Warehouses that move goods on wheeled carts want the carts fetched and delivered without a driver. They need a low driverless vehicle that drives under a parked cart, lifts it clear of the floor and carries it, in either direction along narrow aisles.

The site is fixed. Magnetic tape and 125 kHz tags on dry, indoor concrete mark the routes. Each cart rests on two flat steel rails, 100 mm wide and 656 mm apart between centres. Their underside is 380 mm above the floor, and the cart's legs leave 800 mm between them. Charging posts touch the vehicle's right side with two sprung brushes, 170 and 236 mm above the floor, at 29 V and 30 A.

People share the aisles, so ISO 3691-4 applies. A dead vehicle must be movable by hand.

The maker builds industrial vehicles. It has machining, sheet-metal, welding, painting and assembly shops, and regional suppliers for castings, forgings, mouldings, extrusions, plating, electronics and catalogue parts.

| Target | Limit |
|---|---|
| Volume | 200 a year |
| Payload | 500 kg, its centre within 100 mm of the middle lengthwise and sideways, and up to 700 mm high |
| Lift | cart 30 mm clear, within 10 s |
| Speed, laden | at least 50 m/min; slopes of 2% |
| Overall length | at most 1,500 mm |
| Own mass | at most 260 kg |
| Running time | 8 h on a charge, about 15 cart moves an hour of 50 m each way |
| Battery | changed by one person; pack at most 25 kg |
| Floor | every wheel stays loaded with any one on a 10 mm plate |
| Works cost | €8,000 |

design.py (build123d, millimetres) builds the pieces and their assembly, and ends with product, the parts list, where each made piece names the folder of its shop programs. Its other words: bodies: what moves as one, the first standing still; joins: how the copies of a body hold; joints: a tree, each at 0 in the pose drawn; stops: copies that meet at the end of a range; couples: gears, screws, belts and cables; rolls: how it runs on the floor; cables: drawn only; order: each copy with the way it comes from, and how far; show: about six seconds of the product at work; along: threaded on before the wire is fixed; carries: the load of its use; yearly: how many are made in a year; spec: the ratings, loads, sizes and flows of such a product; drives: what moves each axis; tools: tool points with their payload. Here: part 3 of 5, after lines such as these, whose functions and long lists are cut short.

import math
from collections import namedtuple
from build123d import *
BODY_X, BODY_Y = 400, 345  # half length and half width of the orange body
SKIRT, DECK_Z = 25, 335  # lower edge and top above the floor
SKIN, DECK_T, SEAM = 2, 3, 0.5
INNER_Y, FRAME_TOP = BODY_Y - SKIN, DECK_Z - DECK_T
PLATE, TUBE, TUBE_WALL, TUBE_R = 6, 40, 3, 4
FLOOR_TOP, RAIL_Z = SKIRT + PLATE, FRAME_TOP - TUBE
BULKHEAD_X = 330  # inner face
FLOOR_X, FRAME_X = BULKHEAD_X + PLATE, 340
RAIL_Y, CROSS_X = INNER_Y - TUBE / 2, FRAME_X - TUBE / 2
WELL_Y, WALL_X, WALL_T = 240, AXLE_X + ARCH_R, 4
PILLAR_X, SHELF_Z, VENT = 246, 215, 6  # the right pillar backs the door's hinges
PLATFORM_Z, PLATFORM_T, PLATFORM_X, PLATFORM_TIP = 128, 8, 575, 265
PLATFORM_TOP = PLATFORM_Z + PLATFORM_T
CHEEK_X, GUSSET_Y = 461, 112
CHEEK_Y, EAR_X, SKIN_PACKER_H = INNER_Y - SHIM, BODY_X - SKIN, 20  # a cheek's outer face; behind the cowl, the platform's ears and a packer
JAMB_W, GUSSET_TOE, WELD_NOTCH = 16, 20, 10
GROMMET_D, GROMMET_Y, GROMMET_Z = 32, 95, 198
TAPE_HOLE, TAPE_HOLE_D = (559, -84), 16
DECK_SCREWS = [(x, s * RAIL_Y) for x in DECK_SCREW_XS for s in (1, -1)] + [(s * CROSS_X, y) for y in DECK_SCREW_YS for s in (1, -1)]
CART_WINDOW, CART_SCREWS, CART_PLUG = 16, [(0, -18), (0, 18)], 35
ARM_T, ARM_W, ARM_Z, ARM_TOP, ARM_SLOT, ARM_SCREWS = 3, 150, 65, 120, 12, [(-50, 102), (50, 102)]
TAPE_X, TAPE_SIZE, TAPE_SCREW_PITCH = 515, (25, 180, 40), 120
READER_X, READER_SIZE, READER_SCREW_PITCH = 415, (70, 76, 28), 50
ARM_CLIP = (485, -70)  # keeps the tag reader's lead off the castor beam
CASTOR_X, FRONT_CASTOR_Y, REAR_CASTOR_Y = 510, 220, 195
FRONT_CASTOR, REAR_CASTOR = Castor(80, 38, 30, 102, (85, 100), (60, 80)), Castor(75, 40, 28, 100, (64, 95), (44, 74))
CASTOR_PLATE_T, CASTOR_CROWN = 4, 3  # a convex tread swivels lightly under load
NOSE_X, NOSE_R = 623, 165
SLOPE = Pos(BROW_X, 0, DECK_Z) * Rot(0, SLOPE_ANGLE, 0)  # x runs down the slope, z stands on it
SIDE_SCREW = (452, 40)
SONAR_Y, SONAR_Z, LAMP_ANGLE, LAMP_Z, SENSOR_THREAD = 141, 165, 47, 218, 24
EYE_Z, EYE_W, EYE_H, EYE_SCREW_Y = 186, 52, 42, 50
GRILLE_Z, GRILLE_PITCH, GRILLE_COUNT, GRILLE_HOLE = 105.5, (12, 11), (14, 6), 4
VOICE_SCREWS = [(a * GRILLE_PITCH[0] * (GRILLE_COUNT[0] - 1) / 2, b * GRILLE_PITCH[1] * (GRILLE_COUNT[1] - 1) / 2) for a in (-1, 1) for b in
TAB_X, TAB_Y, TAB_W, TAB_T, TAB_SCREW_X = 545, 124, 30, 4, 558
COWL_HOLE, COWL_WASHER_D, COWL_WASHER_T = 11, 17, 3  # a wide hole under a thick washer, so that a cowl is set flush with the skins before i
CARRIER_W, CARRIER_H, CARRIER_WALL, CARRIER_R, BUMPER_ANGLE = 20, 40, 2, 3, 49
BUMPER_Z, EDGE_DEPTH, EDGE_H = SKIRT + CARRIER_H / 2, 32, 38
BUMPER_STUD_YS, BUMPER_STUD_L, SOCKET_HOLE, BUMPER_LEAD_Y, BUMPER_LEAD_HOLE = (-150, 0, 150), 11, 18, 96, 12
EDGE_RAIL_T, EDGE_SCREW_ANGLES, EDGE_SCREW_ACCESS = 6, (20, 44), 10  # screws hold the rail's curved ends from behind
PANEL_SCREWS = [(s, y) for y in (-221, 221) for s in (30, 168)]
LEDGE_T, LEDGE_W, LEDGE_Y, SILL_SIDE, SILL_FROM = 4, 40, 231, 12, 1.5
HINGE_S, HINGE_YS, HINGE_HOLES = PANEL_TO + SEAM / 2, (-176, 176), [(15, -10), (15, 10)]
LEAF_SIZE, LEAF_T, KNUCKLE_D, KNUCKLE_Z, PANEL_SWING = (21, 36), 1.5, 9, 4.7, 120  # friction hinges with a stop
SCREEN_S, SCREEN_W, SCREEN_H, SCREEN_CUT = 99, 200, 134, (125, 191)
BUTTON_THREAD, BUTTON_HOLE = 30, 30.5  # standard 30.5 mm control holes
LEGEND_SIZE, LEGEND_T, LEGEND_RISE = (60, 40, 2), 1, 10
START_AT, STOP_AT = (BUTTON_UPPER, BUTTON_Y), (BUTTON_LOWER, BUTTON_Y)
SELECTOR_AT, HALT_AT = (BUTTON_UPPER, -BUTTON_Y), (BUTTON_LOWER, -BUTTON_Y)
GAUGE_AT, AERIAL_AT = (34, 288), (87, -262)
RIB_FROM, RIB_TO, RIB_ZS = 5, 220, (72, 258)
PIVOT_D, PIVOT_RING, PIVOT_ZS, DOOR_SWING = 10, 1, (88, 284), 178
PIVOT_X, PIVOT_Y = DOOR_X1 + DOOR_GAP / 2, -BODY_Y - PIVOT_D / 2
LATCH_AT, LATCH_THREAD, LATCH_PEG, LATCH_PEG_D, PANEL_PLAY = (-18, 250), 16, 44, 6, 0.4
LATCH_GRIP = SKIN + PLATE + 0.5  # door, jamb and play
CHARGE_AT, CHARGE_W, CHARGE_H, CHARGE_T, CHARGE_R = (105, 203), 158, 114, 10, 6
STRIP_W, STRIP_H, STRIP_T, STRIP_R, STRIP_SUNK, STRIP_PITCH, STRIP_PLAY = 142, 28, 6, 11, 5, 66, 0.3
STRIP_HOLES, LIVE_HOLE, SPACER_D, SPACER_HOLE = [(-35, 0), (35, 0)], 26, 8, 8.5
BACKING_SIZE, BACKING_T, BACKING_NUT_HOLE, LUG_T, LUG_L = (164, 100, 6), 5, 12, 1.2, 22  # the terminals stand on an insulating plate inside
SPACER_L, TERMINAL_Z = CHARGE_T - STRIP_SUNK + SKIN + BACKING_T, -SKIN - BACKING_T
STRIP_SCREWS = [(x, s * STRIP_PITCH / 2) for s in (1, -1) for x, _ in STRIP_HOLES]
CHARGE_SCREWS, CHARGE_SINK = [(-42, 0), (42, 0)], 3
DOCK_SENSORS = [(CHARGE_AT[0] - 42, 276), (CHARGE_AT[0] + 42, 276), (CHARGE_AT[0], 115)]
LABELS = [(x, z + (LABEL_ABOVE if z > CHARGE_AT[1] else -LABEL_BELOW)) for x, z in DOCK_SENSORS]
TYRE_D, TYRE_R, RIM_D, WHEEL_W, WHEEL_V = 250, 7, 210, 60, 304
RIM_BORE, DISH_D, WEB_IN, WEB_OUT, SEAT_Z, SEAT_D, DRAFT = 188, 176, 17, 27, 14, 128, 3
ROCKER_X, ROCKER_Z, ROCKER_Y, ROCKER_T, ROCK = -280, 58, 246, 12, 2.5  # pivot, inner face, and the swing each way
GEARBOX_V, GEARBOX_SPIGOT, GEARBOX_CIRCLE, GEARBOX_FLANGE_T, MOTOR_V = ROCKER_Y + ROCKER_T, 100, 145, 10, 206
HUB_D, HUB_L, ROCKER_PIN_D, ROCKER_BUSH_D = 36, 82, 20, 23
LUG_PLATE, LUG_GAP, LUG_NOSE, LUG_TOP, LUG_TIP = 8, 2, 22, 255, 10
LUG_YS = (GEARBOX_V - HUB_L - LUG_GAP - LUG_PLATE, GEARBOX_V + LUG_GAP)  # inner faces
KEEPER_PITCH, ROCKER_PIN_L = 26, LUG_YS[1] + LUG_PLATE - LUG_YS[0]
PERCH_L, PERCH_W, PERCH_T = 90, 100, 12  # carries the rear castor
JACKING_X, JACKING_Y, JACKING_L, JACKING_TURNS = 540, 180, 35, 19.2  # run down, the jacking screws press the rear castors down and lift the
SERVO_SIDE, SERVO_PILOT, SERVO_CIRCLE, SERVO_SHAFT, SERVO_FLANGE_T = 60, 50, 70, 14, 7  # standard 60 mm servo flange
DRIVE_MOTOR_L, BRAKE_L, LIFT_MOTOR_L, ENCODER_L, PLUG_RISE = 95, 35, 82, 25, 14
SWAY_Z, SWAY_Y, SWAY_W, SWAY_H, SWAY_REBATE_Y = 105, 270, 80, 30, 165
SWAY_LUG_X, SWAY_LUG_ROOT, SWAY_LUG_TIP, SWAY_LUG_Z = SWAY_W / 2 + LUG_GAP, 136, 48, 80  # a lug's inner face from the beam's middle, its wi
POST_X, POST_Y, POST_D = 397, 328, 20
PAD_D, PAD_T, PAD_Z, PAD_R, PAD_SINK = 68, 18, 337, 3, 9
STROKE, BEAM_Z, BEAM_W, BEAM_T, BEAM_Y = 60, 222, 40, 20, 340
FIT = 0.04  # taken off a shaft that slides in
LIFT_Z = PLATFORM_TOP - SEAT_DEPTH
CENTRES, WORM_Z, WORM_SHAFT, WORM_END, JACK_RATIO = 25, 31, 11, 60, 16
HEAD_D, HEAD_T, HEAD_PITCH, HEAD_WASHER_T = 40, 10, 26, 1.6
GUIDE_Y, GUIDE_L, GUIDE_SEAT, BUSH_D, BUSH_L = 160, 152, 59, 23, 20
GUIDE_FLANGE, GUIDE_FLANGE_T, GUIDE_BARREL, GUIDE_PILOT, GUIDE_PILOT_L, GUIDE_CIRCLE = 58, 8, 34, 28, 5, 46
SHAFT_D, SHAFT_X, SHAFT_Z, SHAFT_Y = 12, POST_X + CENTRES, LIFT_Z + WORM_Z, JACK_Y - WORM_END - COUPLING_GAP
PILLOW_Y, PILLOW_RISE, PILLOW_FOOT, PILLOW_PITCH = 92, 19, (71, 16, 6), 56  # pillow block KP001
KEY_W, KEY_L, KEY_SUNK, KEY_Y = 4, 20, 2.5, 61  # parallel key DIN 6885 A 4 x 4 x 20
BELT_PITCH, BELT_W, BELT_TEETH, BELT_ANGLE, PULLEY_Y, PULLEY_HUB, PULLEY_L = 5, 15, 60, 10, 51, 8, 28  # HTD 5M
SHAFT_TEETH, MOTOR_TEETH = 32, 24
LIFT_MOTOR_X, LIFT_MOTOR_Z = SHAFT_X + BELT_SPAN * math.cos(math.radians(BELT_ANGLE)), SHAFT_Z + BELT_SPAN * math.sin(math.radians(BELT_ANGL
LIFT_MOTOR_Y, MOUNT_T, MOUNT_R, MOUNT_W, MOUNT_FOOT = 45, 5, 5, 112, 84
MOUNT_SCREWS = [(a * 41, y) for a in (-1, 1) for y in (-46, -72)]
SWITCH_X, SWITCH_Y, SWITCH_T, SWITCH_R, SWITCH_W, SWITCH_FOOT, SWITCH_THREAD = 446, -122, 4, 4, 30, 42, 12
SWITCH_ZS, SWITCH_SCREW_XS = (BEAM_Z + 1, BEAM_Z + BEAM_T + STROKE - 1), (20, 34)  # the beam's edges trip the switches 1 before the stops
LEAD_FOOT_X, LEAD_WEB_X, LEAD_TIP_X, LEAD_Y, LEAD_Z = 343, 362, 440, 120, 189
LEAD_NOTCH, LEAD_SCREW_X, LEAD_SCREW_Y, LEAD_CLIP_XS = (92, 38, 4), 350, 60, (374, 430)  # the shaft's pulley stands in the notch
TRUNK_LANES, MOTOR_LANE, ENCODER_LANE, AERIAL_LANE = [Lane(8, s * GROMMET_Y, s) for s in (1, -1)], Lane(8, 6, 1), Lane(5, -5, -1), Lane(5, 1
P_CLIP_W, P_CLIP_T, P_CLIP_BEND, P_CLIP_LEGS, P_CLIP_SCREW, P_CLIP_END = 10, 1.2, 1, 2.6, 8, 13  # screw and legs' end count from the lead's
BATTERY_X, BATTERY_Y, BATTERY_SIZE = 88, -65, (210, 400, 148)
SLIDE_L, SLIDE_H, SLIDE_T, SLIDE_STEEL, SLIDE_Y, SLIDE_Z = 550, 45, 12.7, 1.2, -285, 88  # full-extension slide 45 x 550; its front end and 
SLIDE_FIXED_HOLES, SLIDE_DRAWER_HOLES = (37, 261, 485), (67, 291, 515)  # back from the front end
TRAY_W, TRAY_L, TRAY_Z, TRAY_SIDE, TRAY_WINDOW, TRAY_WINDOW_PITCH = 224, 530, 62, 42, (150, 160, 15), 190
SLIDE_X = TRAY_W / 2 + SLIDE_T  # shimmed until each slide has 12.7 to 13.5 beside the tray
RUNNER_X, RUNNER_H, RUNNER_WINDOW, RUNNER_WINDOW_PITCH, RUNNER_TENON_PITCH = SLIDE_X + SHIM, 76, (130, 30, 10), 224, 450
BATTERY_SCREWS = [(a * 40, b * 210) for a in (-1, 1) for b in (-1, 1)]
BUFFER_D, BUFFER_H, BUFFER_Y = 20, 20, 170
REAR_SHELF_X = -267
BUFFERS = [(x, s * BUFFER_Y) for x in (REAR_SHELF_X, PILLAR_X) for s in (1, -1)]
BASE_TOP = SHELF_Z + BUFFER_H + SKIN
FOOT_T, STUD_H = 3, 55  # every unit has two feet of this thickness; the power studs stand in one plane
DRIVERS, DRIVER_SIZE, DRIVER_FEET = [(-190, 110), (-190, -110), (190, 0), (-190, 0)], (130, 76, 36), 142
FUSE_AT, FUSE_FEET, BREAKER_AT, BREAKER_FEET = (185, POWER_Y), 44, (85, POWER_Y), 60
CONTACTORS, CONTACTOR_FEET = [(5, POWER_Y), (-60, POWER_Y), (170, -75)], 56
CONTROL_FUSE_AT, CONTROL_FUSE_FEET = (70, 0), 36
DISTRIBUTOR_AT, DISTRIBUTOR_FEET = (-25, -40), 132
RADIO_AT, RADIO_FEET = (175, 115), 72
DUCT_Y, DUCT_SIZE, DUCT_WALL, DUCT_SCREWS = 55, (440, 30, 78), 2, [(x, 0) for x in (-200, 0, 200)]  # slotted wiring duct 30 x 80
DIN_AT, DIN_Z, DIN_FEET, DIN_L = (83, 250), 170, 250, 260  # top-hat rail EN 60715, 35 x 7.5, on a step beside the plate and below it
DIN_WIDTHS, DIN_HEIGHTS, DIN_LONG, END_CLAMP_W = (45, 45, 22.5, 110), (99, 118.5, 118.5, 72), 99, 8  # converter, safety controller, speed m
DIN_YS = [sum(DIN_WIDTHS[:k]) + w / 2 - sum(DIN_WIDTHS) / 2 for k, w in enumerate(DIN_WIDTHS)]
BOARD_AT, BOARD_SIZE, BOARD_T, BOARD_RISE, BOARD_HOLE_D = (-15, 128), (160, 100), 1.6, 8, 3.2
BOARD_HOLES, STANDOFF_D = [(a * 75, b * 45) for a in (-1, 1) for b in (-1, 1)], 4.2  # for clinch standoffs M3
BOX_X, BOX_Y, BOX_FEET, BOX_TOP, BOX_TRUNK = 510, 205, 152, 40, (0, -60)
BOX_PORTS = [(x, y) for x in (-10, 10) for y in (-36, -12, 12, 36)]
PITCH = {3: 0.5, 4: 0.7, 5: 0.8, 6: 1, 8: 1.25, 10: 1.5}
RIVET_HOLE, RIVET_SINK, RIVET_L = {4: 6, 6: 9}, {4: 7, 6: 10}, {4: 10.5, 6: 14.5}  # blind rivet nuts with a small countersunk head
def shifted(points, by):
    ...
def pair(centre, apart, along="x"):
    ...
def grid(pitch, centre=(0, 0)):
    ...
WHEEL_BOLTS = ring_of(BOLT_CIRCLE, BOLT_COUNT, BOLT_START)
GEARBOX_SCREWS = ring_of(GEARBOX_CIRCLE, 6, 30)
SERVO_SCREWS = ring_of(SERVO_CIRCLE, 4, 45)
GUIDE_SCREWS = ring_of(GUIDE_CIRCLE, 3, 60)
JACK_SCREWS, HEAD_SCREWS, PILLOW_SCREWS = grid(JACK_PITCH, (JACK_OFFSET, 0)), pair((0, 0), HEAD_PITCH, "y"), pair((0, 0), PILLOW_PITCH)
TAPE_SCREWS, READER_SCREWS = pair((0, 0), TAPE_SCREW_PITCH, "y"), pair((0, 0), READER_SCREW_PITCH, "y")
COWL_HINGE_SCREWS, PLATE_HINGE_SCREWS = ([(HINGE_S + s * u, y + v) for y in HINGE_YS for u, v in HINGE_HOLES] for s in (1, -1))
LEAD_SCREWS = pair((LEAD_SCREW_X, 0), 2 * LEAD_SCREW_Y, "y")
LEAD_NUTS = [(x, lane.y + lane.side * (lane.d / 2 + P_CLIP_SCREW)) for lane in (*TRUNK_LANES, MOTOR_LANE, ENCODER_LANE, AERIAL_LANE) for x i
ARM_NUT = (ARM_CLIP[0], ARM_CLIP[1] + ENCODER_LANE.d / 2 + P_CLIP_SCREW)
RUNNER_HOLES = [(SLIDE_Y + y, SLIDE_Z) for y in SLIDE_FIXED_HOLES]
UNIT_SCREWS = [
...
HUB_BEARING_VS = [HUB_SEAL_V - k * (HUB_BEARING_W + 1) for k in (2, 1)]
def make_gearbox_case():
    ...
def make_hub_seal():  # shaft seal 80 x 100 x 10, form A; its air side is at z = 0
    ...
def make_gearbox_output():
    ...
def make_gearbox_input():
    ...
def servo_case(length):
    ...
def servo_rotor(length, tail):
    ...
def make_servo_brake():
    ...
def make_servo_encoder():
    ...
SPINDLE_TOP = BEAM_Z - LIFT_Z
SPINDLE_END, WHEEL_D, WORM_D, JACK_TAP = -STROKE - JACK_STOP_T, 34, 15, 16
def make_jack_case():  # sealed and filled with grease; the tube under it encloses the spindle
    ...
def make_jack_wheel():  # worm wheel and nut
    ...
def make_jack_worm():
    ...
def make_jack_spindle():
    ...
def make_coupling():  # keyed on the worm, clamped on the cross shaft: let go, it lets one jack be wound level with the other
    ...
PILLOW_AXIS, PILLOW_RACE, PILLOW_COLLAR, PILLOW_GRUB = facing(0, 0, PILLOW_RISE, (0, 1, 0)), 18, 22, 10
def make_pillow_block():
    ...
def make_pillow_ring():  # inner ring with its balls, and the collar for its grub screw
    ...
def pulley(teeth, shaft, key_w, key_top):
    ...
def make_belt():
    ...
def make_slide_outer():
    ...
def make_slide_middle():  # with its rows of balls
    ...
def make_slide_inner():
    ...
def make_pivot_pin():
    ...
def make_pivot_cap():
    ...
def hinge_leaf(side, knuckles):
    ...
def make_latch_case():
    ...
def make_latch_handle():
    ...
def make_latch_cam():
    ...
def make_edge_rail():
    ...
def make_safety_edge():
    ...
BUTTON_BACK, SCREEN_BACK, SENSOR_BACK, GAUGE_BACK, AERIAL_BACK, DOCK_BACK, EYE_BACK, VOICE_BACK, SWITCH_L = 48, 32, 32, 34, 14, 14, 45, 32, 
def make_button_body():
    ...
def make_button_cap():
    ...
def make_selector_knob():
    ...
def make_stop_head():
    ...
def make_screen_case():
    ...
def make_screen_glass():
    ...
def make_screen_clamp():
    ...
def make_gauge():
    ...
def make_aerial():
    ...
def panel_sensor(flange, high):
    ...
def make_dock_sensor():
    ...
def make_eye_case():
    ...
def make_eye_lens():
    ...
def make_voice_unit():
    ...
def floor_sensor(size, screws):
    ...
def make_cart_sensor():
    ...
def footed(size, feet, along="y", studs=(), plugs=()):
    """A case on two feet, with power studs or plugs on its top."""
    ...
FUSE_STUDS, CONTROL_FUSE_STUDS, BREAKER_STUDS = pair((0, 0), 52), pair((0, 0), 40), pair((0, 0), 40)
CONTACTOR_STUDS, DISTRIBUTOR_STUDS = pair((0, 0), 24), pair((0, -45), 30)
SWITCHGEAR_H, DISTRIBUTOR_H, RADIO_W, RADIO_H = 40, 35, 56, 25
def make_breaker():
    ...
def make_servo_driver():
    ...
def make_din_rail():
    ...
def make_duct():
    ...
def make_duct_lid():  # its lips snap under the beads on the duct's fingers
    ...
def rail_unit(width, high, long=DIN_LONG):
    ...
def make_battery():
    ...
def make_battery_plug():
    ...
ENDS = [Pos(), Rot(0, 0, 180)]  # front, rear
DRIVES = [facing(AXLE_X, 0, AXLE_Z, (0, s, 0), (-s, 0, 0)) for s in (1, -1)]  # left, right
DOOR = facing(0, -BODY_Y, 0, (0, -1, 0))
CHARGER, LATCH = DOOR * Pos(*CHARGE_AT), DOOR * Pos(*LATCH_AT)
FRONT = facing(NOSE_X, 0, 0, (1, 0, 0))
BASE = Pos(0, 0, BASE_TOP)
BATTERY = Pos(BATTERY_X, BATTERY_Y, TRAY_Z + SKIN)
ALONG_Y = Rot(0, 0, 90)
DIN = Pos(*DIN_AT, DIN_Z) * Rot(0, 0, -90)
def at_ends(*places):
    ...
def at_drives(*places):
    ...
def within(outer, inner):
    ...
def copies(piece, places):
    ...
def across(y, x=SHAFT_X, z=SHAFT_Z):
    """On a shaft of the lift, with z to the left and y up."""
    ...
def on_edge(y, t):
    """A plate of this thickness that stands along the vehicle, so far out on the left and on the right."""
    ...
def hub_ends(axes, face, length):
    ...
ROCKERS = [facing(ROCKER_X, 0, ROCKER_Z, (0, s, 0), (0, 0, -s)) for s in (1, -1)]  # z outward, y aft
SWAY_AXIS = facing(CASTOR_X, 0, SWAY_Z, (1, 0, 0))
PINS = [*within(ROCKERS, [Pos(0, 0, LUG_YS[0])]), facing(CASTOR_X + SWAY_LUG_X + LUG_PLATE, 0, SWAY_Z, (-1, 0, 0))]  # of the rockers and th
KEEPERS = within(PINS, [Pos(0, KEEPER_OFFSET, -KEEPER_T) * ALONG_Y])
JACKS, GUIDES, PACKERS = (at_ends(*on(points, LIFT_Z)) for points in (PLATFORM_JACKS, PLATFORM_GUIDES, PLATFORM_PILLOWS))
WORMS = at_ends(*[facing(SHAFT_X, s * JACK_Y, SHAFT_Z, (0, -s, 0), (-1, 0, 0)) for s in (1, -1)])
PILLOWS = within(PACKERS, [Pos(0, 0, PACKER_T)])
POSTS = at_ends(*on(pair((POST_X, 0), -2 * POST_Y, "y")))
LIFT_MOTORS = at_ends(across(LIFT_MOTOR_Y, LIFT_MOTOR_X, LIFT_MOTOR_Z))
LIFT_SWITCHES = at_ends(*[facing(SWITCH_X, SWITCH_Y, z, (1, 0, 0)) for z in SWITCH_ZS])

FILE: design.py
SWITCH_TIP = POST_X + BEAM_W / 2 + 2
FRONT_CASTORS = on(pair((CASTOR_X, 0), -2 * FRONT_CASTOR_Y, "y"), FRONT_CASTOR.high)
REAR_CASTORS = on(pair((-CASTOR_X, 0), -2 * REAR_CASTOR_Y, "y"), REAR_CASTOR.high)
JACKING = on(pair((-JACKING_X, 0), -2 * JACKING_Y, "y"), PLATFORM_TOP + JACKING_TURNS * PITCH[8])
BOXES = at_ends(*[Pos(BOX_X, s * BOX_Y, PLATFORM_TOP) * Rot(0, 0, 90 - 90 * s) for s in (1, -1)])
LAMPS = at_ends(*[corner_place(s, LAMP_ANGLE, LAMP_Z) for s in (1, -1)])
SONARS = at_ends(*[FRONT * Pos(s * SONAR_Y, SONAR_Z) for s in (1, -1)])
STARTS, STOPS = (at_ends(SLOPE * Pos(*p, LEGEND_T)) for p in (START_AT, STOP_AT))
SELECTOR, HALT = (SLOPE * Pos(*p, LEGEND_T) for p in (SELECTOR_AT, HALT_AT))
BUTTONS = [STARTS[0], STOPS[0], SELECTOR, HALT, STARTS[1], STOPS[1]]
GAUGE, AERIAL, SCREEN = SLOPE * Pos(*GAUGE_AT), ENDS[1] * SLOPE * Pos(*AERIAL_AT), SLOPE * Pos(SCREEN_S, 0)
SLIDES = [facing(BATTERY_X + s * SLIDE_X, SLIDE_Y, SLIDE_Z, (-s, 0, 0), (0, 0, s)) for s in (1, -1)]
PIVOTS = [Pos(PIVOT_X, PIVOT_Y, z) for z in PIVOT_ZS]
HINGES = at_ends(*[SLOPE * Pos(HINGE_S, y) for y in HINGE_YS])
CARRIER_ENDS = at_ends(*[corner_place(s, BUMPER_ANGLE, BUMPER_Z, NOSE_R + CARRIER_W / 2) * Rot(0, 90 * s, 0) for s in (1, -1)])
DOOR_LEAD_ZS, DOOR_CLIP_X = (CHARGE_AT[1] + STRIP_PITCH / 2, CHARGE_AT[1] - STRIP_PITCH / 2, DOCK_SENSORS[2][1]), 172
RAIL_CLIP_XS = (216, 199, 182)
PANEL_CLIPS = [(172, 20), (186, -20)]
DOOR_CLIPS = under([(DOOR_CLIP_X, z) for z in DOOR_LEAD_ZS[:2]], TERMINAL_Z) + under([(DOOR_CLIP_X, DOOR_LEAD_ZS[2])], -SKIN)
COWL_SCREWS = at_ends(*[facing(SIDE_SCREW[0], s * BODY_Y, SIDE_SCREW[1], (0, s, 0)) for s in (1, -1)])
TAB_SCREWS, EDGE_SCREWS = at_ends(*on(pair((TAB_SCREW_X, 0), 2 * TAB_Y, "y"), PLATFORM_TOP + TAB_T)), at_ends(*edge_screws(CARRIER_W - CARRIER_WALL))
NUT_T, RING_T, LAMP_SAG = 4, 5, 0.93  # a lamp's nut bears on the hollow wall with its corners


def lead_clips(*lanes):
    return [Pos(x, lane.y, LEAD_Z) * Rot(0, 0, 90 * lane.side) for lane in lanes for x in LEAD_CLIP_XS]


LARGE_CLIPS = at_ends(*lead_clips(*TRUNK_LANES, MOTOR_LANE))
SMALL_CLIPS = [*at_ends(*lead_clips(ENCODER_LANE)), *within(ENDS[1:], lead_clips(AERIAL_LANE)), Pos(*ARM_CLIP, ARM_Z + ARM_T) * ALONG_Y]
CLIP_SCREWS = [clip * Pos(lane.d / 2 + P_CLIP_SCREW, 0, P_CLIP_LEGS) for lane, clips in ((MOTOR_LANE, LARGE_CLIPS), (ENCODER_LANE, SMALL_CLIPS)) for clip in clips]

if __name__ == "__main__":
    assembly = Compound(children=[
        Pos(0, 0, SKIRT) * make_floor_plate(),  # Floor plate-1
        facing(BULKHEAD_X, 0, 0, (1, 0, 0)) * make_front_bulkhead(),  # Front bulkhead-1
        ENDS[1] * facing(BULKHEAD_X, 0, 0, (1, 0, 0)) * make_rear_bulkhead(),  # Rear bulkhead-1
        *copies(make_rocker_lug(), [place for y in LUG_YS for place in on_edge(y, LUG_PLATE)]),  # Rocker lug
        Pos() * make_left_wheel_housing(),  # Left wheel housing-1
        Pos() * make_right_wheel_housing(),  # Right wheel housing-1
        facing(WALL_X, 0, 0, (1, 0, 0)) * make_wheel_wall(),  # Wheel wall-1
        *copies(make_platform(), at_ends(Pos(0, 0, PLATFORM_Z))),  # Platform
        *copies(make_cheek(), at_ends(*[facing(0, y, 0, (0, -1, 0)) for y in (CHEEK_Y, PLATE - CHEEK_Y)])),  # Cheek
        *copies(make_skin_packer(), at_ends(*on(pair(((FRAME_X + EAR_X) / 2, 0), -CHEEK_Y - INNER_Y, "y"), SKIRT))),  # Skin packer
        *copies(make_gusset(), at_ends(*[facing(0, s * GUSSET_Y + PLATE / 2, 0, (0, -1, 0)) for s in (1, -1)])),  # Gusset
        *copies(make_beam_lug(), [facing(CASTOR_X + x, 0, 0, (1, 0, 0)) for x in (SWAY_LUG_X, -SWAY_LUG_X - LUG_PLATE)]),  # Beam lug
        *copies(make_top_rail(), on(pair((0, 0), -2 * RAIL_Y, "y"), FRAME_TOP)),  # Top rail
        *copies(make_cross_rail(), at_ends(Pos(CROSS_X, 0, FRAME_TOP) * ALONG_Y)),  # Cross rail
        Pos(PILLAR_X, 0, SHELF_Z) * ALONG_Y * make_front_shelf_tube(),  # Front shelf tube-1
        Pos(REAR_SHELF_X, 0, SHELF_Z) * ALONG_Y * make_rear_shelf_tube(),  # Rear shelf tube-1
        *copies(make_pillar(), [facing(PILLAR_X, s * (INNER_Y - TUBE), (FLOOR_TOP + RAIL_Z) / 2, (0, -s, 0), (0, 0, 1)) for s in (1, -1)]),  # Pillar
        *copies(make_runner(), [facing(BATTERY_X + x, 0, 0, (1, 0, 0)) for x in (RUNNER_X, -RUNNER_X - WALL_T)]),  # Runner
        Pos(WALL_X + WALL_T + JAMB_W / 2, PLATE / 2 - INNER_Y, FLOOR_TOP) * make_door_jamb(),  # Door jamb-1
        facing(0, BODY_Y, 0, (0, -1, 0)) * make_left_skin(),  # Left skin-1
        facing(0, -INNER_Y, 0, (0, -1, 0)) * make_right_skin(),  # Right skin-1
        Pos(0, 0, DECK_Z) * make_deck(),  # Deck-1
        *copies(rivet_nut(4), on(DECK_SCREWS, FRAME_TOP)),  # Deck nut
        *copies(rivet_nut(6), on(BUFFERS, SHELF_Z)),  # Frame nut

        *copies(sunk_screw(16), on(DECK_SCREWS, DECK_Z)),  # Deck screw
        Pos(0, 0, DECK_Z) * make_cart_sensor(),  # Cart sensor-1
        *copies(sunk_screw(12), on(CART_SCREWS, DECK_Z)),  # Cart sensor screw
        *copies(cable_bush(GROMMET_D, PLATE), at_ends(*[facing(BULKHEAD_X, s * GROMMET_Y, GROMMET_Z, (1, 0, 0)) for s in (1, 0, -1)])),  # Bulkhead grommet
        *copies(cable_bush(TAPE_HOLE_D, PLATFORM_T), at_ends(Pos(*TAPE_HOLE, PLATFORM_Z))),  # Platform grommet

        DOOR * make_door(),  # Door-1
        *copies(make_door_rib(), within([DOOR], on([((RIB_FROM + RIB_TO) / 2, z) for z in RIB_ZS], -SKIN))),  # Door rib
        *copies(make_pivot_pin(), PIVOTS),  # Door hinge pin
        *copies(ring(5.7, PIVOT_D, PIVOT_RING), within(PIVOTS, [Pos(0, 0, -PIVOT_RING / 2)])),  # Door hinge ring
        *copies(make_pivot_cap(), PIVOTS),  # Door hinge cap
        LATCH * make_latch_case(),  # Latch case-1
        LATCH * make_latch_handle(),  # Latch handle-1
        LATCH * Pos(0, 0, -LATCH_GRIP) * make_latch_cam(),  # Latch cam-1
        LATCH * Pos(0, 0, -SKIN - NUT_T) * nut(LATCH_THREAD, 20, NUT_T),  # Latch nut-1
        CHARGER * make_charge_block(),  # Charge block-1
        *copies(make_charge_strip(), [CHARGER * Pos(0, s * STRIP_PITCH / 2, CHARGE_T - STRIP_SUNK) for s in (1, -1)]),  # Charge strip
        CHARGER * Pos(0, 0, TERMINAL_Z) * make_backing_plate(),  # Backing plate-1
        *copies(ring(5.3, SPACER_D, SPACER_L), within([CHARGER], on(STRIP_SCREWS, TERMINAL_Z))),  # Strip spacer
        *copies(ring(5.3, 15, LUG_T), within([CHARGER], under(STRIP_SCREWS, TERMINAL_Z) + under(STRIP_SCREWS[::2], TERMINAL_Z - LUG_T))),  # Strip washer
        *copies(make_cable_lug(), within([CHARGER], under(STRIP_SCREWS[1::2], TERMINAL_Z - LUG_T))),  # Cable lug
        *copies(cap_screw(5, 20), within([CHARGER], under(STRIP_SCREWS, TERMINAL_Z - 2 * LUG_T))),  # Strip screw
        *copies(button_screw(5, 12), within([CHARGER], on(CHARGE_SCREWS, CHARGE_T - CHARGE_SINK))),  # Charge block screw
        *copies(clinch_nut(5), within([CHARGER], under(CHARGE_SCREWS, -SKIN))),  # Door nut
        *copies(make_dock_sensor(), within([DOOR], on(DOCK_SENSORS))),  # Dock sensor
        *copies(nut(SWITCH_THREAD, 17, NUT_T), within([DOOR], under(DOCK_SENSORS, -SKIN))),  # Dock sensor nut
        *copies(make_label_plate(), within([DOOR], on(LABELS))),  # Label plate
        *copies(make_cable_clip(), within([DOOR], DOOR_CLIPS)),  # Door clip
        *copies(make_cable_clip(), [facing(x, TUBE - INNER_Y, RAIL_Z + TUBE_R + CLIP_SIDE / 2, (0, 1, 0), (0, 0, 1)) for x in RAIL_CLIP_XS]),  # Rail clip

        *copies(make_cowl_wall(), ENDS),  # Cowl wall
        ENDS[0] * make_nose_top(),  # Nose top-1
        ENDS[1] * make_tail_top(),  # Tail top-1
        *copies(make_panel_ledge(), at_ends(*[SLOPE * Pos(0, s * LEDGE_Y, -SKIN - LEDGE_T / 2) * Rot(90 - 90 * s, 0, 0) for s in (1, -1)])),  # Panel ledge
        *copies(make_panel_sill(), at_ends(SLOPE * Pos(SILL_FROM + SILL_SIDE / 2, 0, -SKIN))),  # Panel sill
        *copies(make_cowl_tab(), at_ends(Pos(0, TAB_Y, PLATFORM_TOP), Pos(0, -TAB_Y, PLATFORM_TOP))),  # Cowl tab
        *copies(ring(6.4, COWL_WASHER_D, COWL_WASHER_T), TAB_SCREWS),  # Tab washer
        *copies(cap_screw(6, 16), within(TAB_SCREWS, [Pos(0, 0, COWL_WASHER_T)])),  # Tab screw
        *copies(shim_pack(6), at_ends(*[facing(SIDE_SCREW[0], s * CHEEK_Y, SIDE_SCREW[1], (0, s, 0), (-s, 0, 0)) for s in (1, -1)])),  # Cowl shim
        *copies(ring(6.4, COWL_WASHER_D, COWL_WASHER_T), COWL_SCREWS),  # Cowl washer
        *copies(cap_screw(6, 16), within(COWL_SCREWS, [Pos(0, 0, COWL_WASHER_T)])),  # Cowl screw
        *copies(make_bumper_carrier(), ENDS),  # Bumper carrier
        *copies(make_carrier_cap(), CARRIER_ENDS),  # Carrier cap
        *copies(make_edge_rail(), ENDS),  # Safety edge rail
        *copies(make_safety_edge(), ENDS),  # Safety edge
        *copies(make_lock_nut(), at_ends(*[FRONT * p for p in under([(y, BUMPER_Z) for y in BUMPER_STUD_YS], CARRIER_W - CARRIER_WALL)])),  # Bumper nut
        *copies(cap_screw(4, 6), EDGE_SCREWS),  # Edge screw
        *copies(cable_bush(BUMPER_LEAD_HOLE, CARRIER_W), at_ends(facing(NOSE_X - SKIN + CARRIER_W, BUMPER_LEAD_Y, BUMPER_Z, (-1, 0, 0)))),  # Bumper grommet
        *copies(panel_sensor(33, 3), SONARS),  # Sonar
        *copies(nut(SENSOR_THREAD, 30, NUT_T), within(SONARS, under([(0, 0)], -SKIN))),  # Sonar nut
        *copies(panel_sensor(38, 5), LAMPS),  # Turn lamp
        *copies(nut(SENSOR_THREAD, 30, NUT_T), within(LAMPS, under([(0, 0)], -SKIN - LAMP_SAG))),  # Lamp nut
        *copies(make_eye_case(), at_ends(FRONT * Pos(0, EYE_Z, -SKIN))),  # Obstacle sensor
        *copies(make_eye_lens(), at_ends(FRONT * Pos(0, EYE_Z, -SKIN))),  # Obstacle sensor lens
        *copies(button_screw(4, 10), at_ends(*[FRONT * p for p in on(pair((0, EYE_Z), 2 * EYE_SCREW_Y))])),  # Obstacle sensor screw
        *copies(make_voice_unit(), at_ends(FRONT * Pos(0, GRILLE_Z, -SKIN))),  # Voice unit
        *copies(button_screw(3, 8), at_ends(*[FRONT * Pos(0, GRILLE_Z) * p for p in on(VOICE_SCREWS)])),  # Voice unit screw
        SLOPE * make_control_plate(),  # Control plate-1
        ENDS[1] * SLOPE * make_tail_plate(),  # Tail plate-1
        *copies(button_screw(4, 6), at_ends(*[SLOPE * p for p in on(PANEL_SCREWS)])),  # Panel screw
        *copies(hinge_leaf(1, (-1, 1)), HINGES),  # Fixed leaf
        *copies(hinge_leaf(-1, (0,)), HINGES),  # Moving leaf
        *copies(button_screw(3, 6), at_ends(*[SLOPE * p for p in on(COWL_HINGE_SCREWS + PLATE_HINGE_SCREWS, LEAF_T)])),  # Hinge screw
        *copies(clinch_nut(3), at_ends(*[SLOPE * p for p in under(COWL_HINGE_SCREWS + PLATE_HINGE_SCREWS, -SKIN)])),  # Hinge nut
        *copies(make_cable_clip(), [end * SLOPE * p * ALONG_Y for end, n in zip(ENDS, (2, 1)) for p in under(PANEL_CLIPS[:n], -SKIN)]),  # Panel clip
        *copies(make_legend_plate(), within(BUTTONS, [Pos(0, 0, -LEGEND_T)])),  # Legend plate
        *copies(make_button_body(), STARTS),  # Start button
        *copies(make_button_cap(), STARTS),  # Start button cap
        *copies(make_button_body(), STOPS),  # Stop button
        *copies(make_stop_head(), STOPS),  # Stop button head
        SELECTOR * make_button_body(),  # Selector-1
        SELECTOR * make_selector_knob(),  # Selector knob-1
        HALT * make_button_body(),  # Halt button-1
        HALT * make_button_cap(),  # Halt button cap-1
        *copies(ring(BUTTON_THREAD, 39, RING_T), within(BUTTONS, under([(0, 0)], -LEGEND_T - SKIN))),  # Button nut
        SCREEN * make_screen_case(),  # Touch screen-1
        SCREEN * make_screen_glass(),  # Touch screen glass-1
        *copies(make_screen_clamp(), within([SCREEN], ENDS)),  # Touch screen clamp
        GAUGE * make_gauge(),  # Battery gauge-1
        GAUGE * Pos(0, 0, -SKIN - RING_T) * ring(BUTTON_THREAD, 39, RING_T),  # Gauge nut-1
        AERIAL * make_aerial(),  # Aerial-1
        AERIAL * Pos(0, 0, -SKIN - NUT_T) * nut(SWITCH_THREAD, 17, NUT_T),  # Aerial nut-1

        Pos(CASTOR_X, 0, SWAY_Z) * ALONG_Y * make_castor_beam(),  # Castor beam-1
        *copies(castor_plate(FRONT_CASTOR), FRONT_CASTORS),  # Front castor plate
        *copies(castor_fork(FRONT_CASTOR), FRONT_CASTORS),  # Front castor fork
        *copies(castor_wheel(FRONT_CASTOR), within(FRONT_CASTORS, [castor_axle(FRONT_CASTOR)])),  # Front castor wheel
        *copies(cap_screw(8, 20), within(FRONT_CASTORS, under(grid(FRONT_CASTOR.pitch), -CASTOR_PLATE_T))),  # Front castor screw
        *copies(castor_plate(REAR_CASTOR), REAR_CASTORS),  # Rear castor plate
        *copies(castor_fork(REAR_CASTOR), REAR_CASTORS),  # Rear castor fork
        *copies(castor_wheel(REAR_CASTOR), within(REAR_CASTORS, [castor_axle(REAR_CASTOR)])),  # Rear castor wheel
        *copies(cap_screw(8, 16), within(REAR_CASTORS, under(grid(REAR_CASTOR.pitch), -CASTOR_PLATE_T))),  # Rear castor screw

        *copies(make_rocker_plate(), on_edge(ROCKER_Y, ROCKER_T)),  # Rocker plate
        *copies(make_rocker_hub(), within(ROCKERS, [Pos(0, 0, GEARBOX_V)])),  # Rocker hub
        *copies(make_castor_perch(), [Pos(-CASTOR_X, s * (ROCKER_Y - PERCH_W / 2), REAR_CASTOR.high) * Rot(0, 0, 90 - 90 * s) for s in (1, -1)]),  # Castor perch
        *copies(make_rocker_bush(), hub_ends(ROCKERS, GEARBOX_V, HUB_L) + hub_ends([SWAY_AXIS], SWAY_W / 2, SWAY_W)),  # Rocker bush
        *copies(make_rocker_pin(), PINS),  # Rocker pin
        *copies(make_pin_keeper(), KEEPERS),  # Pin keeper
        *copies(cap_screw(5, 12), within(KEEPERS, under(pair((0, 0), KEEPER_PITCH, "y")))),  # Keeper screw
        *copies(cap_screw(8, JACKING_L), JACKING),  # Jacking screw
        *copies(make_gearbox_case(), DRIVES),  # Gearbox case
        *copies(make_gearbox_output(), DRIVES),  # Gearbox output
        *copies(make_gearbox_input(), DRIVES),  # Gearbox input
        *copies(ring(89.1, HUB_BEARING_D, HUB_BEARING_W), at_drives(*[Pos(0, 0, v) for v in HUB_BEARING_VS])),  # Hub bearing outer
        *copies(ring(OUTPUT_D, 89, HUB_BEARING_W), at_drives(*[Pos(0, 0, v) for v in HUB_BEARING_VS])),  # Hub bearing inner
        *copies(make_hub_seal(), at_drives(*under([(0, 0)], HUB_SEAL_V + HUB_BEARING_W))),  # Hub seal
        *copies(cap_screw(8, 20), at_drives(*on(GEARBOX_SCREWS, GEARBOX_V + GEARBOX_FLANGE_T))),  # Gearbox screw
        *copies(servo_case(DRIVE_MOTOR_L), at_drives(Pos(0, 0, MOTOR_V))),  # Drive motor
        *copies(servo_rotor(DRIVE_MOTOR_L, BRAKE_L), at_drives(Pos(0, 0, MOTOR_V))),  # Drive rotor
        *copies(make_servo_brake(), at_drives(Pos(0, 0, MOTOR_V - DRIVE_MOTOR_L))),  # Drive brake
        *copies(make_servo_encoder(), at_drives(Pos(0, 0, MOTOR_V - DRIVE_MOTOR_L - BRAKE_L))),  # Drive encoder
        *copies(cap_screw(5, 16), at_drives(*under(SERVO_SCREWS, MOTOR_V - SERVO_FLANGE_T))),  # Drive motor screw
        *copies(make_wheel_centre(), at_drives(Pos(0, 0, WHEEL_V))),  # Wheel centre
        *copies(make_tyre(), at_drives(Pos(0, 0, WHEEL_V))),  # Tyre
        *copies(make_wheel_bolt(), at_drives(*on(WHEEL_BOLTS, WHEEL_V + WEB_OUT))),  # Wheel bolt

        *copies(make_jack_case(), JACKS),  # Jack case
        *copies(make_jack_wheel(), JACKS),  # Jack wheel
        *copies(make_jack_worm(), WORMS),  # Jack worm
        *copies(make_jack_spindle(), JACKS),  # Jack spindle
        *copies(cap_screw(8, 20), within(JACKS, under(JACK_SCREWS, PLATFORM_Z - LIFT_Z))),  # Jack screw
        *copies(make_cross_shaft(), at_ends(across(0))),  # Cross shaft
        *copies(make_coupling(), within(WORMS, [Pos(0, 0, WORM_END)])),  # Coupling
        *copies(make_bearing_packer(), PACKERS),  # Bearing packer
        *copies(make_pillow_block(), PILLOWS),  # Pillow block
        *copies(make_pillow_ring(), within(PILLOWS, [PILLOW_AXIS])),  # Pillow block ring
        *copies(make_set_screw(), within(PILLOWS, [Pos(0, PILLOW_GRUB, PILLOW_RISE + (SHAFT_D - FIT) / 2 + 5)])),  # Pillow block grub
        *copies(cap_screw(6, 25), within(PILLOWS, on(PILLOW_SCREWS, PILLOW_FOOT[2]))),  # Pillow block screw
        *copies(make_key(), at_ends(Pos(SHAFT_X, KEY_Y, SHAFT_Z + SHAFT_D / 2 - KEY_SUNK))),  # Shaft key
        *copies(pulley(SHAFT_TEETH, SHAFT_D, KEY_W, 7.8), at_ends(across(PULLEY_Y))),  # Shaft pulley
        *copies(make_set_screw(), at_ends(Pos(SHAFT_X, PULLEY_Y + PULLEY_HUB / 2, SHAFT_Z + SHAFT_D / 2 - KEY_SUNK + KEY_W + 5))),  # Shaft pulley screw
        *copies(make_belt(), at_ends(across(PULLEY_Y + (PULLEY_HUB + PULLEY_L) / 2) * Rot(0, 0, 180 - BELT_ANGLE))),  # Belt
        *copies(pulley(MOTOR_TEETH, SERVO_SHAFT, 5, 9.3), at_ends(across(PULLEY_Y, LIFT_MOTOR_X, LIFT_MOTOR_Z))),  # Motor pulley
        *copies(make_set_screw(), at_ends(Pos(LIFT_MOTOR_X, PULLEY_Y + PULLEY_HUB / 2, LIFT_MOTOR_Z + SERVO_SHAFT / 2 + 2 + 5))),  # Motor pulley screw
        *copies(servo_case(LIFT_MOTOR_L), LIFT_MOTORS),  # Lift motor
        *copies(servo_rotor(LIFT_MOTOR_L, 0), LIFT_MOTORS),  # Lift rotor
        *copies(make_servo_encoder(), within(LIFT_MOTORS, [Pos(0, 0, -LIFT_MOTOR_L)])),  # Lift encoder
        *copies(cap_screw(5, 12), within(LIFT_MOTORS, under(SERVO_SCREWS, -SERVO_FLANGE_T))),  # Lift motor screw
        *copies(make_motor_bracket(), at_ends(Pos(LIFT_MOTOR_X, LIFT_MOTOR_Y, PLATFORM_TOP))),  # Motor bracket
        *copies(cap_screw(6, 12), at_ends(*on(shifted(MOUNT_SCREWS, (LIFT_MOTOR_X, LIFT_MOTOR_Y)), PLATFORM_TOP + MOUNT_T))),  # Motor bracket screw
        *copies(make_guide_housing(), GUIDES),  # Guide housing
        *copies(ring(POST_D, BUSH_D, BUSH_L), within(GUIDES, [Pos(0, 0, -GUIDE_PILOT_L), Pos(0, 0, BEAM_Z - LIFT_Z - BUSH_L - 1)])),  # Guide bush
        *copies(cap_screw(5, 16), within(GUIDES, on(GUIDE_SCREWS, GUIDE_FLANGE_T))),  # Guide housing screw
        *copies(make_lift_beam(), at_ends(Pos(POST_X, 0, BEAM_Z) * ALONG_Y)),  # Lift beam
        *copies(ring(6.4, 18, HEAD_WASHER_T), within(JACKS, on(HEAD_SCREWS, SPINDLE_TOP + BEAM_T))),  # Spindle washer
        *copies(cap_screw(6, 30), within(JACKS, on(HEAD_SCREWS, SPINDLE_TOP + BEAM_T + HEAD_WASHER_T))),  # Spindle screw
        *copies(make_guide_shaft(), within(GUIDES, [Pos(0, 0, BEAM_Z - LIFT_Z)])),  # Guide shaft
        *copies(cap_screw(8, 30), within(GUIDES, [Pos(0, 0, BEAM_Z - LIFT_Z + BEAM_T)])),  # Guide shaft screw
        *copies(make_post(), within(POSTS, [Pos(0, 0, BEAM_Z + BEAM_T)])),  # Post
        *copies(cap_screw(8, 30), within(POSTS, under([(0, 0)], BEAM_Z))),  # Post screw
        *copies(make_pad(), within(POSTS, [Pos(0, 0, PAD_Z)])),  # Pad
        *copies(cap_screw(8, 20), within(POSTS, [Pos(0, 0, PAD_Z + PAD_T - PAD_SINK)])),  # Pad screw
        *copies(make_switch_bracket(), at_ends(Pos(SWITCH_X, SWITCH_Y, PLATFORM_TOP))),  # Switch bracket
        *copies(cap_screw(5, 10), at_ends(*on([(SWITCH_X + x, SWITCH_Y) for x in SWITCH_SCREW_XS], PLATFORM_TOP + SWITCH_T))),  # Switch bracket screw
        *copies(pin(SWITCH_THREAD, SWITCH_L), within(LIFT_SWITCHES, [Pos(0, 0, SWITCH_TIP + SWITCH_L - SWITCH_X)])),  # Lift switch
        *copies(nut(SWITCH_THREAD, 17, NUT_T), within(LIFT_SWITCHES, [Pos(0, 0, -NUT_T), Pos(0, 0, SWITCH_T)])),  # Lift switch nut
        *copies(make_lead_tray(), ENDS),  # Lead tray
        *copies(cap_screw(5, 10), at_ends(*on(LEAD_SCREWS, PLATFORM_TOP + SKIN))),  # Lead tray screw
        *copies(clinch_nut(4), at_ends(*under(LEAD_NUTS, LEAD_Z - SKIN)) + under([ARM_NUT], ARM_Z)),  # Clip nut
        *copies(p_clip(MOTOR_LANE.d), LARGE_CLIPS),  # Large clip
        *copies(p_clip(ENCODER_LANE.d), SMALL_CLIPS),  # Small clip
        *copies(button_screw(4, 8), CLIP_SCREWS),  # Clip screw

        Pos(BATTERY_X, BATTERY_Y, TRAY_Z) * make_battery_tray(),  # Battery tray-1
        BATTERY * make_battery(),  # Battery-1
        BATTERY * make_battery_plug(),  # Battery plug-1
        *copies(make_slide_outer(), SLIDES),  # Slide outer
        *copies(make_slide_middle(), SLIDES),  # Slide middle
        *copies(make_slide_inner(), SLIDES),  # Slide inner
        *copies(shim_pack(4), [facing(BATTERY_X + s * RUNNER_X, y, z, (-s, 0, 0), (0, s, 0)) for s in (1, -1) for y, z in RUNNER_HOLES]),  # Slide shim
        *copies(button_screw(4, 10), within(SLIDES, on([(0, y) for y in SLIDE_FIXED_HOLES], SLIDE_STEEL))),  # Slide screw
        *copies(clinch_nut(5), within([BATTERY], under(BATTERY_SCREWS, -SKIN))),  # Tray nut
        *copies(cap_screw(5, 8), within([BATTERY], on(BATTERY_SCREWS, FOOT_T))),  # Battery screw
        *copies(button_screw(4, 6), within(SLIDES, on([(0, y) for y in SLIDE_DRAWER_HOLES], SLIDE_T + SKIN))),  # Tray screw
        *copies(make_buffer(), on(BUFFERS, SHELF_Z)),  # Rubber mount
        BASE * make_electrical_plate(),  # Electrical plate-1
        *copies(clinch_nut(4), under(PLATE_NUTS, BASE_TOP - SKIN)),  # Plate nut
        Pos() * make_rail_step(),  # Rail step-1
        *copies(clinch_nut(4), under(PLATE_STEP_SCREWS, BASE_TOP - 2 * SKIN) + under(DIN_SCREWS, DIN_Z - SKIN)),  # Step nut
        *copies(button_screw(4, 8), on(PLATE_STEP_SCREWS, BASE_TOP)),  # Step screw
        *copies(cap_screw(6, 8), on(BUFFERS, BASE_TOP)),  # Mount screw
        *copies(make_servo_driver(), on(DRIVERS, BASE_TOP)),  # Servo driver
        *copies(footed((44, 42, SWITCHGEAR_H), CONTACTOR_FEET, studs=CONTACTOR_STUDS), on(CONTACTORS, BASE_TOP)),  # Contactor
        BASE * Pos(*FUSE_AT) * footed((76, 30, SWITCHGEAR_H), FUSE_FEET, studs=FUSE_STUDS),  # Main fuse-1
        BASE * Pos(*CONTROL_FUSE_AT) * footed((56, 24, SWITCHGEAR_H), CONTROL_FUSE_FEET, studs=CONTROL_FUSE_STUDS),  # Control fuse-1
        BASE * Pos(*BREAKER_AT) * make_breaker(),  # Main breaker-1
        BASE * Pos(*DISTRIBUTOR_AT) * footed((60, 116, DISTRIBUTOR_H), DISTRIBUTOR_FEET, studs=DISTRIBUTOR_STUDS),  # Distributor-1
        BASE * Pos(*RADIO_AT) * footed((100, RADIO_W, RADIO_H), RADIO_FEET),  # Radio-1
        *copies(button_screw(4, 8), on(UNIT_SCREWS, BASE_TOP + FOOT_T)),  # Unit screw
        BASE * Pos(0, DUCT_Y) * make_duct(),  # Wiring duct-1
        BASE * Pos(0, DUCT_Y) * make_duct_lid(),  # Duct lid-1
        *copies(button_screw(4, 8), on(PLATE_DUCT_SCREWS, BASE_TOP + DUCT_WALL)),  # Duct screw
        DIN * make_din_rail(),  # Top-hat rail-1
        *copies(button_screw(4, 6), on(DIN_SCREWS, DIN_Z + 1)),  # Top-hat screw

        DIN * Pos(0, DIN_YS[0]) * rail_unit(DIN_WIDTHS[0], DIN_HEIGHTS[0]),  # Converter-1
        DIN * Pos(0, DIN_YS[1]) * rail_unit(DIN_WIDTHS[1], DIN_HEIGHTS[1]),  # Safety controller-1
        DIN * Pos(0, DIN_YS[2]) * rail_unit(DIN_WIDTHS[2], DIN_HEIGHTS[2]),  # Speed monitor-1
        DIN * Pos(0, DIN_YS[3]) * rail_unit(DIN_WIDTHS[3], DIN_HEIGHTS[3]),  # Terminal block-1
        *copies(rail_unit(END_CLAMP_W, 35, 45), within([DIN], on(pair((0, 0), sum(DIN_WIDTHS) + END_CLAMP_W, "y")))),  # End clamp
        *copies(ring(3, STANDOFF_D, SKIN + BOARD_RISE), on(shifted(BOARD_HOLES, BOARD_AT), BASE_TOP - SKIN)),  # Standoff
        BASE * Pos(*BOARD_AT, BOARD_RISE) * make_controller_board(),  # Controller board-1
        *copies(button_screw(3, 6), on(shifted(BOARD_HOLES, BOARD_AT), BASE_TOP + BOARD_RISE + BOARD_T)),  # Board screw
        *copies(footed((40, 140, 24), BOX_FEET, plugs=[*BOX_PORTS, BOX_TRUNK]), BOXES),  # Junction box
        *copies(button_screw(4, 10), within(BOXES, on(pair((0, 0), BOX_FEET, "y"), FOOT_T))),  # Junction box screw
        *copies(make_sensor_arm(), ENDS),  # Sensor arm
        *copies(cap_screw(6, 10), at_ends(*[facing(FLOOR_X + ARM_T, y, z, (1, 0, 0)) for y, z in ARM_SCREWS])),  # Sensor arm screw
        *copies(floor_sensor(TAPE_SIZE, TAPE_SCREWS), at_ends(Pos(TAPE_X, 0, ARM_Z))),  # Tape sensor
        *copies(button_screw(4, 10), at_ends(*on(shifted(TAPE_SCREWS, (TAPE_X, 0)), ARM_Z + ARM_T))),  # Tape sensor screw
        Pos(READER_X, 0, ARM_Z) * floor_sensor(READER_SIZE, READER_SCREWS),  # Tag reader-1
        *copies(button_screw(4, 10), on(shifted(READER_SCREWS, (READER_X, 0)), ARM_Z + ARM_T)),  # Tag reader screw
    ])


# ---------------------------------------------------------------- pieces

ORANGE, WHITE, ZINC, BLACK = "#d9681f paint", "#eeeeea paint", "zinc steel", "black plastic"
S235, SHEET, C45, FREE, ALLOY, ALLOY_BAR = "mild steel S235", "steel DC01", "steel C45", "free-cutting steel 11SMnPb30", "aluminium 5052-H32", "aluminium 6061-T6"


def made(material, finish, *names):
    return {n: {"folder": n.lower().replace(" ", "_"), "material": material, "finish": finish} for n in names}


def standard(size, *names, **more):
    return {n: {"bought": size, **more} for n in names}


def unit(sold_as, parts):
    """A bought unit: for each part its material, finish, grams and threads."""
    return {n: {"bought": sold_as, "material": p[0], "finish": p[1], "grams": p[2], **({"threads": p[3]} if len(p) > 3 else {})} for n, p in parts.items()}


def thread(male, d, pitch, z0, z1, points=((0, 0),)):
    return [{"male": male, "d": d, "pitch": pitch, "from": [x, y, z0], "to": [x, y, z1]} for x, y in points]


def panel_nut(name, d, pitch, height, grams):
    return unit(f"panel nut M{d}x{pitch}", {name: ("brass", "nickel", grams, thread(False, d, pitch, 0, height))})


def rivet_nuts(name, d, grams):
    return unit(f"blind rivet nut M{d}, small countersunk head, sheet 0.5-3, steel", {name: (ZINC, ZINC, grams, thread(False, d, PITCH[d], d + 0.5 - RIVET_L[d], -RIVET_L[d]))})


def control(sold_as, body, head, colour):
    return unit(sold_as, {body: ("zinc", "chrome", 70, thread(True, BUTTON_THREAD, 1.5, 0, -14)), head: ("PC", colour, 12)})


PULLEY_THREAD = [{"male": False, "d": 5, "pitch": 0.8, "from": [0, 14, PULLEY_HUB / 2], "to": [0, 7.8, PULLEY_HUB / 2]}]
PILLOW_THREAD = [{"male": False, "d": 5, "pitch": 0.8, "from": [0, -PILLOW_COLLAR / 2, PILLOW_GRUB], "to": [0, -SHAFT_D / 2, PILLOW_GRUB]}]
BUMPER_THREADS = [{"male": True, "d": 6, "pitch": 1, "from": [NOSE_X + CARRIER_W, y, BUMPER_Z], "to": [NOSE_X + CARRIER_W - BUMPER_STUD_L, y, BUMPER_Z]} for y in BUMPER_STUD_YS]
BUMPER_THREADS += [{"male": False, "d": 4, "pitch": 0.7, "from": list(a.position), "to": list(b.position)} for a, b in zip(edge_screws(CARRIER_W), edge_screws(CARRIER_W + EDGE_RAIL_T))]

PIECES = {
    **made(S235, ORANGE, "Floor plate", "Front bulkhead", "Rear bulkhead", "Rocker lug", "Wheel wall", "Platform", "Cheek", "Gusset", "Top rail", "Cross rail",
           "Front shelf tube", "Rear shelf tube", "Pillar", "Runner", "Door jamb", "Door rib", "Skin packer", "Beam lug"),
    **made(SHEET, ORANGE, "Left skin", "Right skin", "Left wheel housing", "Right wheel housing", "Deck", "Door"),
    **made(SHEET, WHITE, "Cowl wall", "Nose top", "Tail top", "Control plate", "Tail plate", "Carrier cap"),
    **made(S235, WHITE, "Panel ledge", "Panel sill", "Cowl tab", "Bumper carrier"),
    **made(FREE, WHITE, "Pad"),
    **made("acetal (POM)", "#e8e4d4 plastic", "Charge block"),
    **made("PC V0", BLACK, "Backing plate"),
    **made("brass C260", "brass", "Charge strip"),
    **made("acrylic", "white plastic", "Label plate"),
    **made(ALLOY, "#55565a paint", "Legend plate"),
    **made(ALLOY, "aluminium", "Sensor arm", "Lead tray"),
    **made(ALLOY_BAR, "aluminium", "Castor beam"),
    **made("cast iron", "#2c3028 paint", "Wheel centre"),
    **made("rubber", "#5e2a26 rubber", "Tyre"),
    **made(S235, "#2c3028 paint", "Rocker plate", "Rocker hub", "Castor perch"),
    **made(S235, ZINC, "Pin keeper", "Lift beam", "Bearing packer", "Motor bracket", "Switch bracket"),
    **made(FREE, ZINC, "Guide housing"),
    **made(C45, "blackened steel", "Cross shaft"),
    **made(C45, "chrome", "Post", "Guide shaft", "Rocker pin"),
    **made("galvanised steel DX51D", ZINC, "Battery tray", "Electrical plate", "Rail step"),
    **made("FR4", "green", "Controller board"),

    **standard("ISO10642 M4x16", "Deck screw", finish=ORANGE),
    **standard("ISO10642 M4x12", "Cart sensor screw"),
    **standard("ISO7380 M3x6", "Hinge screw", "Board screw"),
    **standard("ISO7380 M3x8", "Voice unit screw"),
    **standard("ISO7380 M4x6", "Top-hat screw", "Panel screw", "Tray screw"),
    **standard("ISO7380 M4x8", "Unit screw", "Step screw", "Duct screw", "Clip screw"),
    **standard("ISO7380 M4x10", "Obstacle sensor screw", "Junction box screw", "Tape sensor screw", "Tag reader screw", "Slide screw"),
    **standard("ISO7380 M5x12", "Charge block screw"),
    **standard("ISO4762 M4x6", "Edge screw"),
    **standard("ISO4762 M5x8", "Battery screw"),
    **standard("ISO4762 M5x10", "Switch bracket screw", "Lead tray screw"),
    **standard("ISO4762 M5x12", "Keeper screw", "Lift motor screw"),
    **standard("ISO4762 M5x16", "Drive motor screw", "Guide housing screw"),
    **standard("ISO4762 M5x20", "Strip screw"),
    **standard("ISO4762 M6x8", "Mount screw"),
    **standard("ISO4762 M6x10", "Sensor arm screw"),
    **standard("ISO4762 M6x12", "Motor bracket screw"),
    **standard("ISO4762 M6x16", "Cowl screw", "Tab screw", finish=ZINC),
    **standard("ISO4762 M6x25", "Pillow block screw"),
    **standard("ISO4762 M6x30", "Spindle screw"),
    **standard("ISO4762 M8x16", "Rear castor screw"),
    **standard("ISO4762 M8x20", "Front castor screw", "Gearbox screw", "Jack screw", "Pad screw"),
    **standard("ISO4762 M8x30", "Guide shaft screw", "Post screw"),
    **standard("ISO4762 M8x35", "Jacking screw"),  # with a nylon locking patch
    **standard("ISO4017 M10x25", "Wheel bolt", finish=ZINC),
    **standard("ISO4026 M5x5", "Shaft pulley screw", "Motor pulley screw", "Pillow block grub"),
    **standard("ISO7040 M6", "Bumper nut"),
    **standard("CLINCH M3", "Hinge nut"),
    **standard("CLINCH M4", "Plate nut", "Step nut", "Clip nut"),
    **standard("CLINCH M5", "Door nut", "Tray nut"),
    **standard("STANDOFF M3x10", "Standoff"),
    **rivet_nuts("Deck nut", 4, 1.1), **rivet_nuts("Frame nut", 6, 3.4),
    **unit("brass spacer for M5, 8 x 12", {"Strip spacer": ("brass", "brass", 2.9)}),
    **unit("tubular cable lug 10 mm2, M5", {"Cable lug": ("copper", "tin", 5)}),
    **unit("self-adhesive nylon cable clip, 3 to 6.5 mm", dict.fromkeys(("Door clip", "Rail clip", "Panel clip"), ("PA6", BLACK, 0.8))),
    **unit("large washer DIN9021 M5, 15 x 1.2, brass", {"Strip washer": ("brass", "brass", 1.6)}),
    **unit("large washer ISO7093 M6, 18 x 1.6", {"Spindle washer": ("steel", ZINC, 2.8)}),
    **unit("thick washer DIN7349 M6, 17 x 3", dict.fromkeys(("Cowl washer", "Tab washer"), ("steel", ZINC, 4.6))),
    **unit("slotted shims for M6, 18 x 24, a pack of 3 mm in leaves of 0.25 to 1", {"Cowl shim": ("stainless steel 304", "steel", 8)}),
    **unit("slotted shims for M4, 18 x 24, a pack of 3 mm in leaves of 0.25 to 1", {"Slide shim": ("stainless steel 304", "steel", 9)}),
    "Large clip": {"bought": "nylon P-clip 8 mm, 10 wide, M4, black", "material": "PA6", "finish": BLACK, "grams": 0.75, "flexible": True},
    "Small clip": {"bought": "nylon P-clip 5 mm, 10 wide, M4, black", "material": "PA6", "finish": BLACK, "grams": 0.6, "flexible": True},
    **unit("slotted wiring duct 30 x 80, 440 long", {"Wiring duct": ("PVC", "grey plastic", 145)}),
    **unit("snap-on lid for a wiring duct 30 wide, 440 long", {"Duct lid": ("PVC", "grey plastic", 48)}),
    **unit("parallel key DIN6885 A 4 x 4 x 20", {"Shaft key": (C45, "steel", 2.4)}),
    **unit("push-in rubber cable grommet for a 32 mm hole", {"Bulkhead grommet": ("rubber", "black rubber", 6)}),
    **unit("push-in rubber cable grommet for a 16 mm hole", {"Platform grommet": ("rubber", "black rubber", 3)}),
    **unit("push-in rubber cable sleeve for a 12 mm hole, 22 long", {"Bumper grommet": ("rubber", "black rubber", 3)}),
    **unit("anti-vibration mount 20 x 20 M6, stud and tapped hole", {"Rubber mount": ("rubber bonded to steel", "black rubber", 20, thread(True, 6, 1, 0, -18) + thread(False, 6, 1, BUFFER_H, BUFFER_H - 8))}),
    **panel_nut("Latch nut", LATCH_THREAD, 1, NUT_T, 5), **panel_nut("Dock sensor nut", SWITCH_THREAD, 1, NUT_T, 4), **panel_nut("Lift switch nut", SWITCH_THREAD, 1, NUT_T, 4),
    **panel_nut("Aerial nut", SWITCH_THREAD, 1, NUT_T, 4), **panel_nut("Sonar nut", SENSOR_THREAD, 1.5, NUT_T, 10), **panel_nut("Lamp nut", SENSOR_THREAD, 1.5, NUT_T, 10),
    **panel_nut("Button nut", BUTTON_THREAD, 1.5, RING_T, 18), **panel_nut("Gauge nut", BUTTON_THREAD, 1.5, RING_T, 18),

    **unit("heavy swivel castor, top plate 100 x 85, 80 x 38 convex polyurethane tread, 300 kg", {
        "Front castor plate": (ZINC, ZINC, 380), "Front castor fork": (ZINC, ZINC, 390), "Front castor wheel": ("polyurethane on aluminium", "#8a2f24 plastic", 290)}),
    **unit("heavy low-profile swivel castor, 100 high, top plate 95 x 64, 75 x 40 convex polyurethane tread, 400 kg", {
        "Rear castor plate": (ZINC, ZINC, 280), "Rear castor fork": (ZINC, ZINC, 390), "Rear castor wheel": ("polyurethane on aluminium", "#8a2f24 plastic", 280)}),
    **unit("flanged composite bush 20 x 23 x 21.5, flange 30", {"Rocker bush": ("mild steel strip with sintered bronze and PTFE lining", "tin-plated steel", 19)}),
    **unit("full-extension ball bearing slide 45 x 550, locks in and out, 45 kg a pair", {
        "Slide outer": (ZINC, ZINC, 310), "Slide middle": (ZINC, ZINC, 290),
        "Slide inner": (ZINC, ZINC, 230, thread(False, 4, 0.7, SLIDE_T, SLIDE_T - 4, [(0, y) for y in SLIDE_DRAWER_HOLES]))}),
    **unit("two-stage planetary hub gearbox 40:1, 130 N m, 7 kN wheel load", {
        "Gearbox case": ("steel", "blackened steel", 2900, thread(False, 5, 0.8, MOTOR_V, MOTOR_V + 12, SERVO_SCREWS)),
        "Gearbox output": ("steel", "#3a4036 paint", 2200, thread(False, 10, 1.5, SEAT_V, SEAT_V - OUTPUT_T, WHEEL_BOLTS)),
        "Gearbox input": ("steel", "steel", 170), "Hub bearing outer": ("bearing steel", "ground steel", 80), "Hub bearing inner": ("bearing steel", "ground steel", 70),
        "Hub seal": ("rubber NBR", "black rubber", 40)}),
    **unit("servo motor 24 V 400 W, 3000 rpm, 1.27 N m, with 1.5 N m spring brake for emergency stops of 400 J and two-channel 4096-count safety encoder", {
        "Drive motor": ("aluminium", "black paint", 950), "Drive rotor": ("steel", "steel", 400), "Drive brake": ("steel", "dark grey paint", 420), "Drive encoder": ("PA6", BLACK, 90)}),
    **unit("servo motor 24 V 200 W, 3000 rpm, 0.64 N m, with 4096-count encoder", {
        "Lift motor": ("aluminium", "black paint", 700), "Lift rotor": ("steel", "steel", 280), "Lift encoder": ("PA6", BLACK, 90)}),
    **unit("sealed lead screw jack 5 kN, worm gearbox 16:1, Tr18 x 4, self-locking, stroke 60, with wiper, protection tube and travel stop", {
        "Jack case": ("aluminium", "aluminium", 850, thread(False, 8, 1.25, 0, JACK_TAP, JACK_SCREWS)), "Jack wheel": ("bronze", "bronze", 250), "Jack worm": ("hardened steel", "ground steel", 130),
        "Jack spindle": ("steel", "steel", 360, thread(False, 6, 1, SPINDLE_TOP, SPINDLE_TOP - HEAD_T, HEAD_SCREWS))}),
    **unit("jaw coupling size 14 with clamp hubs, bores 11 keyed and 12, 7 N m", {"Coupling": ("aluminium", "aluminium", 50)}),
    **unit("self-aligning pillow block KP001, shaft 12", {"Pillow block": ("zinc", "zinc", 55), "Pillow block ring": ("bearing steel", "ground steel", 25, PILLOW_THREAD)}),
    **unit("wrapped composite bush 20 x 23 x 20", {"Guide bush": ("mild steel strip with sintered bronze and PTFE lining", "tin-plated steel", 15)}),
    **unit("timing pulley HTD 5M, 32 teeth, 15 mm belt, bore 12, keyway", {"Shaft pulley": ("aluminium 6061", "aluminium", 105, PULLEY_THREAD)}),
    **unit("timing pulley HTD 5M, 24 teeth, 15 mm belt, bore 14, keyway", {"Motor pulley": ("aluminium 6061", "aluminium", 56, PULLEY_THREAD)}),
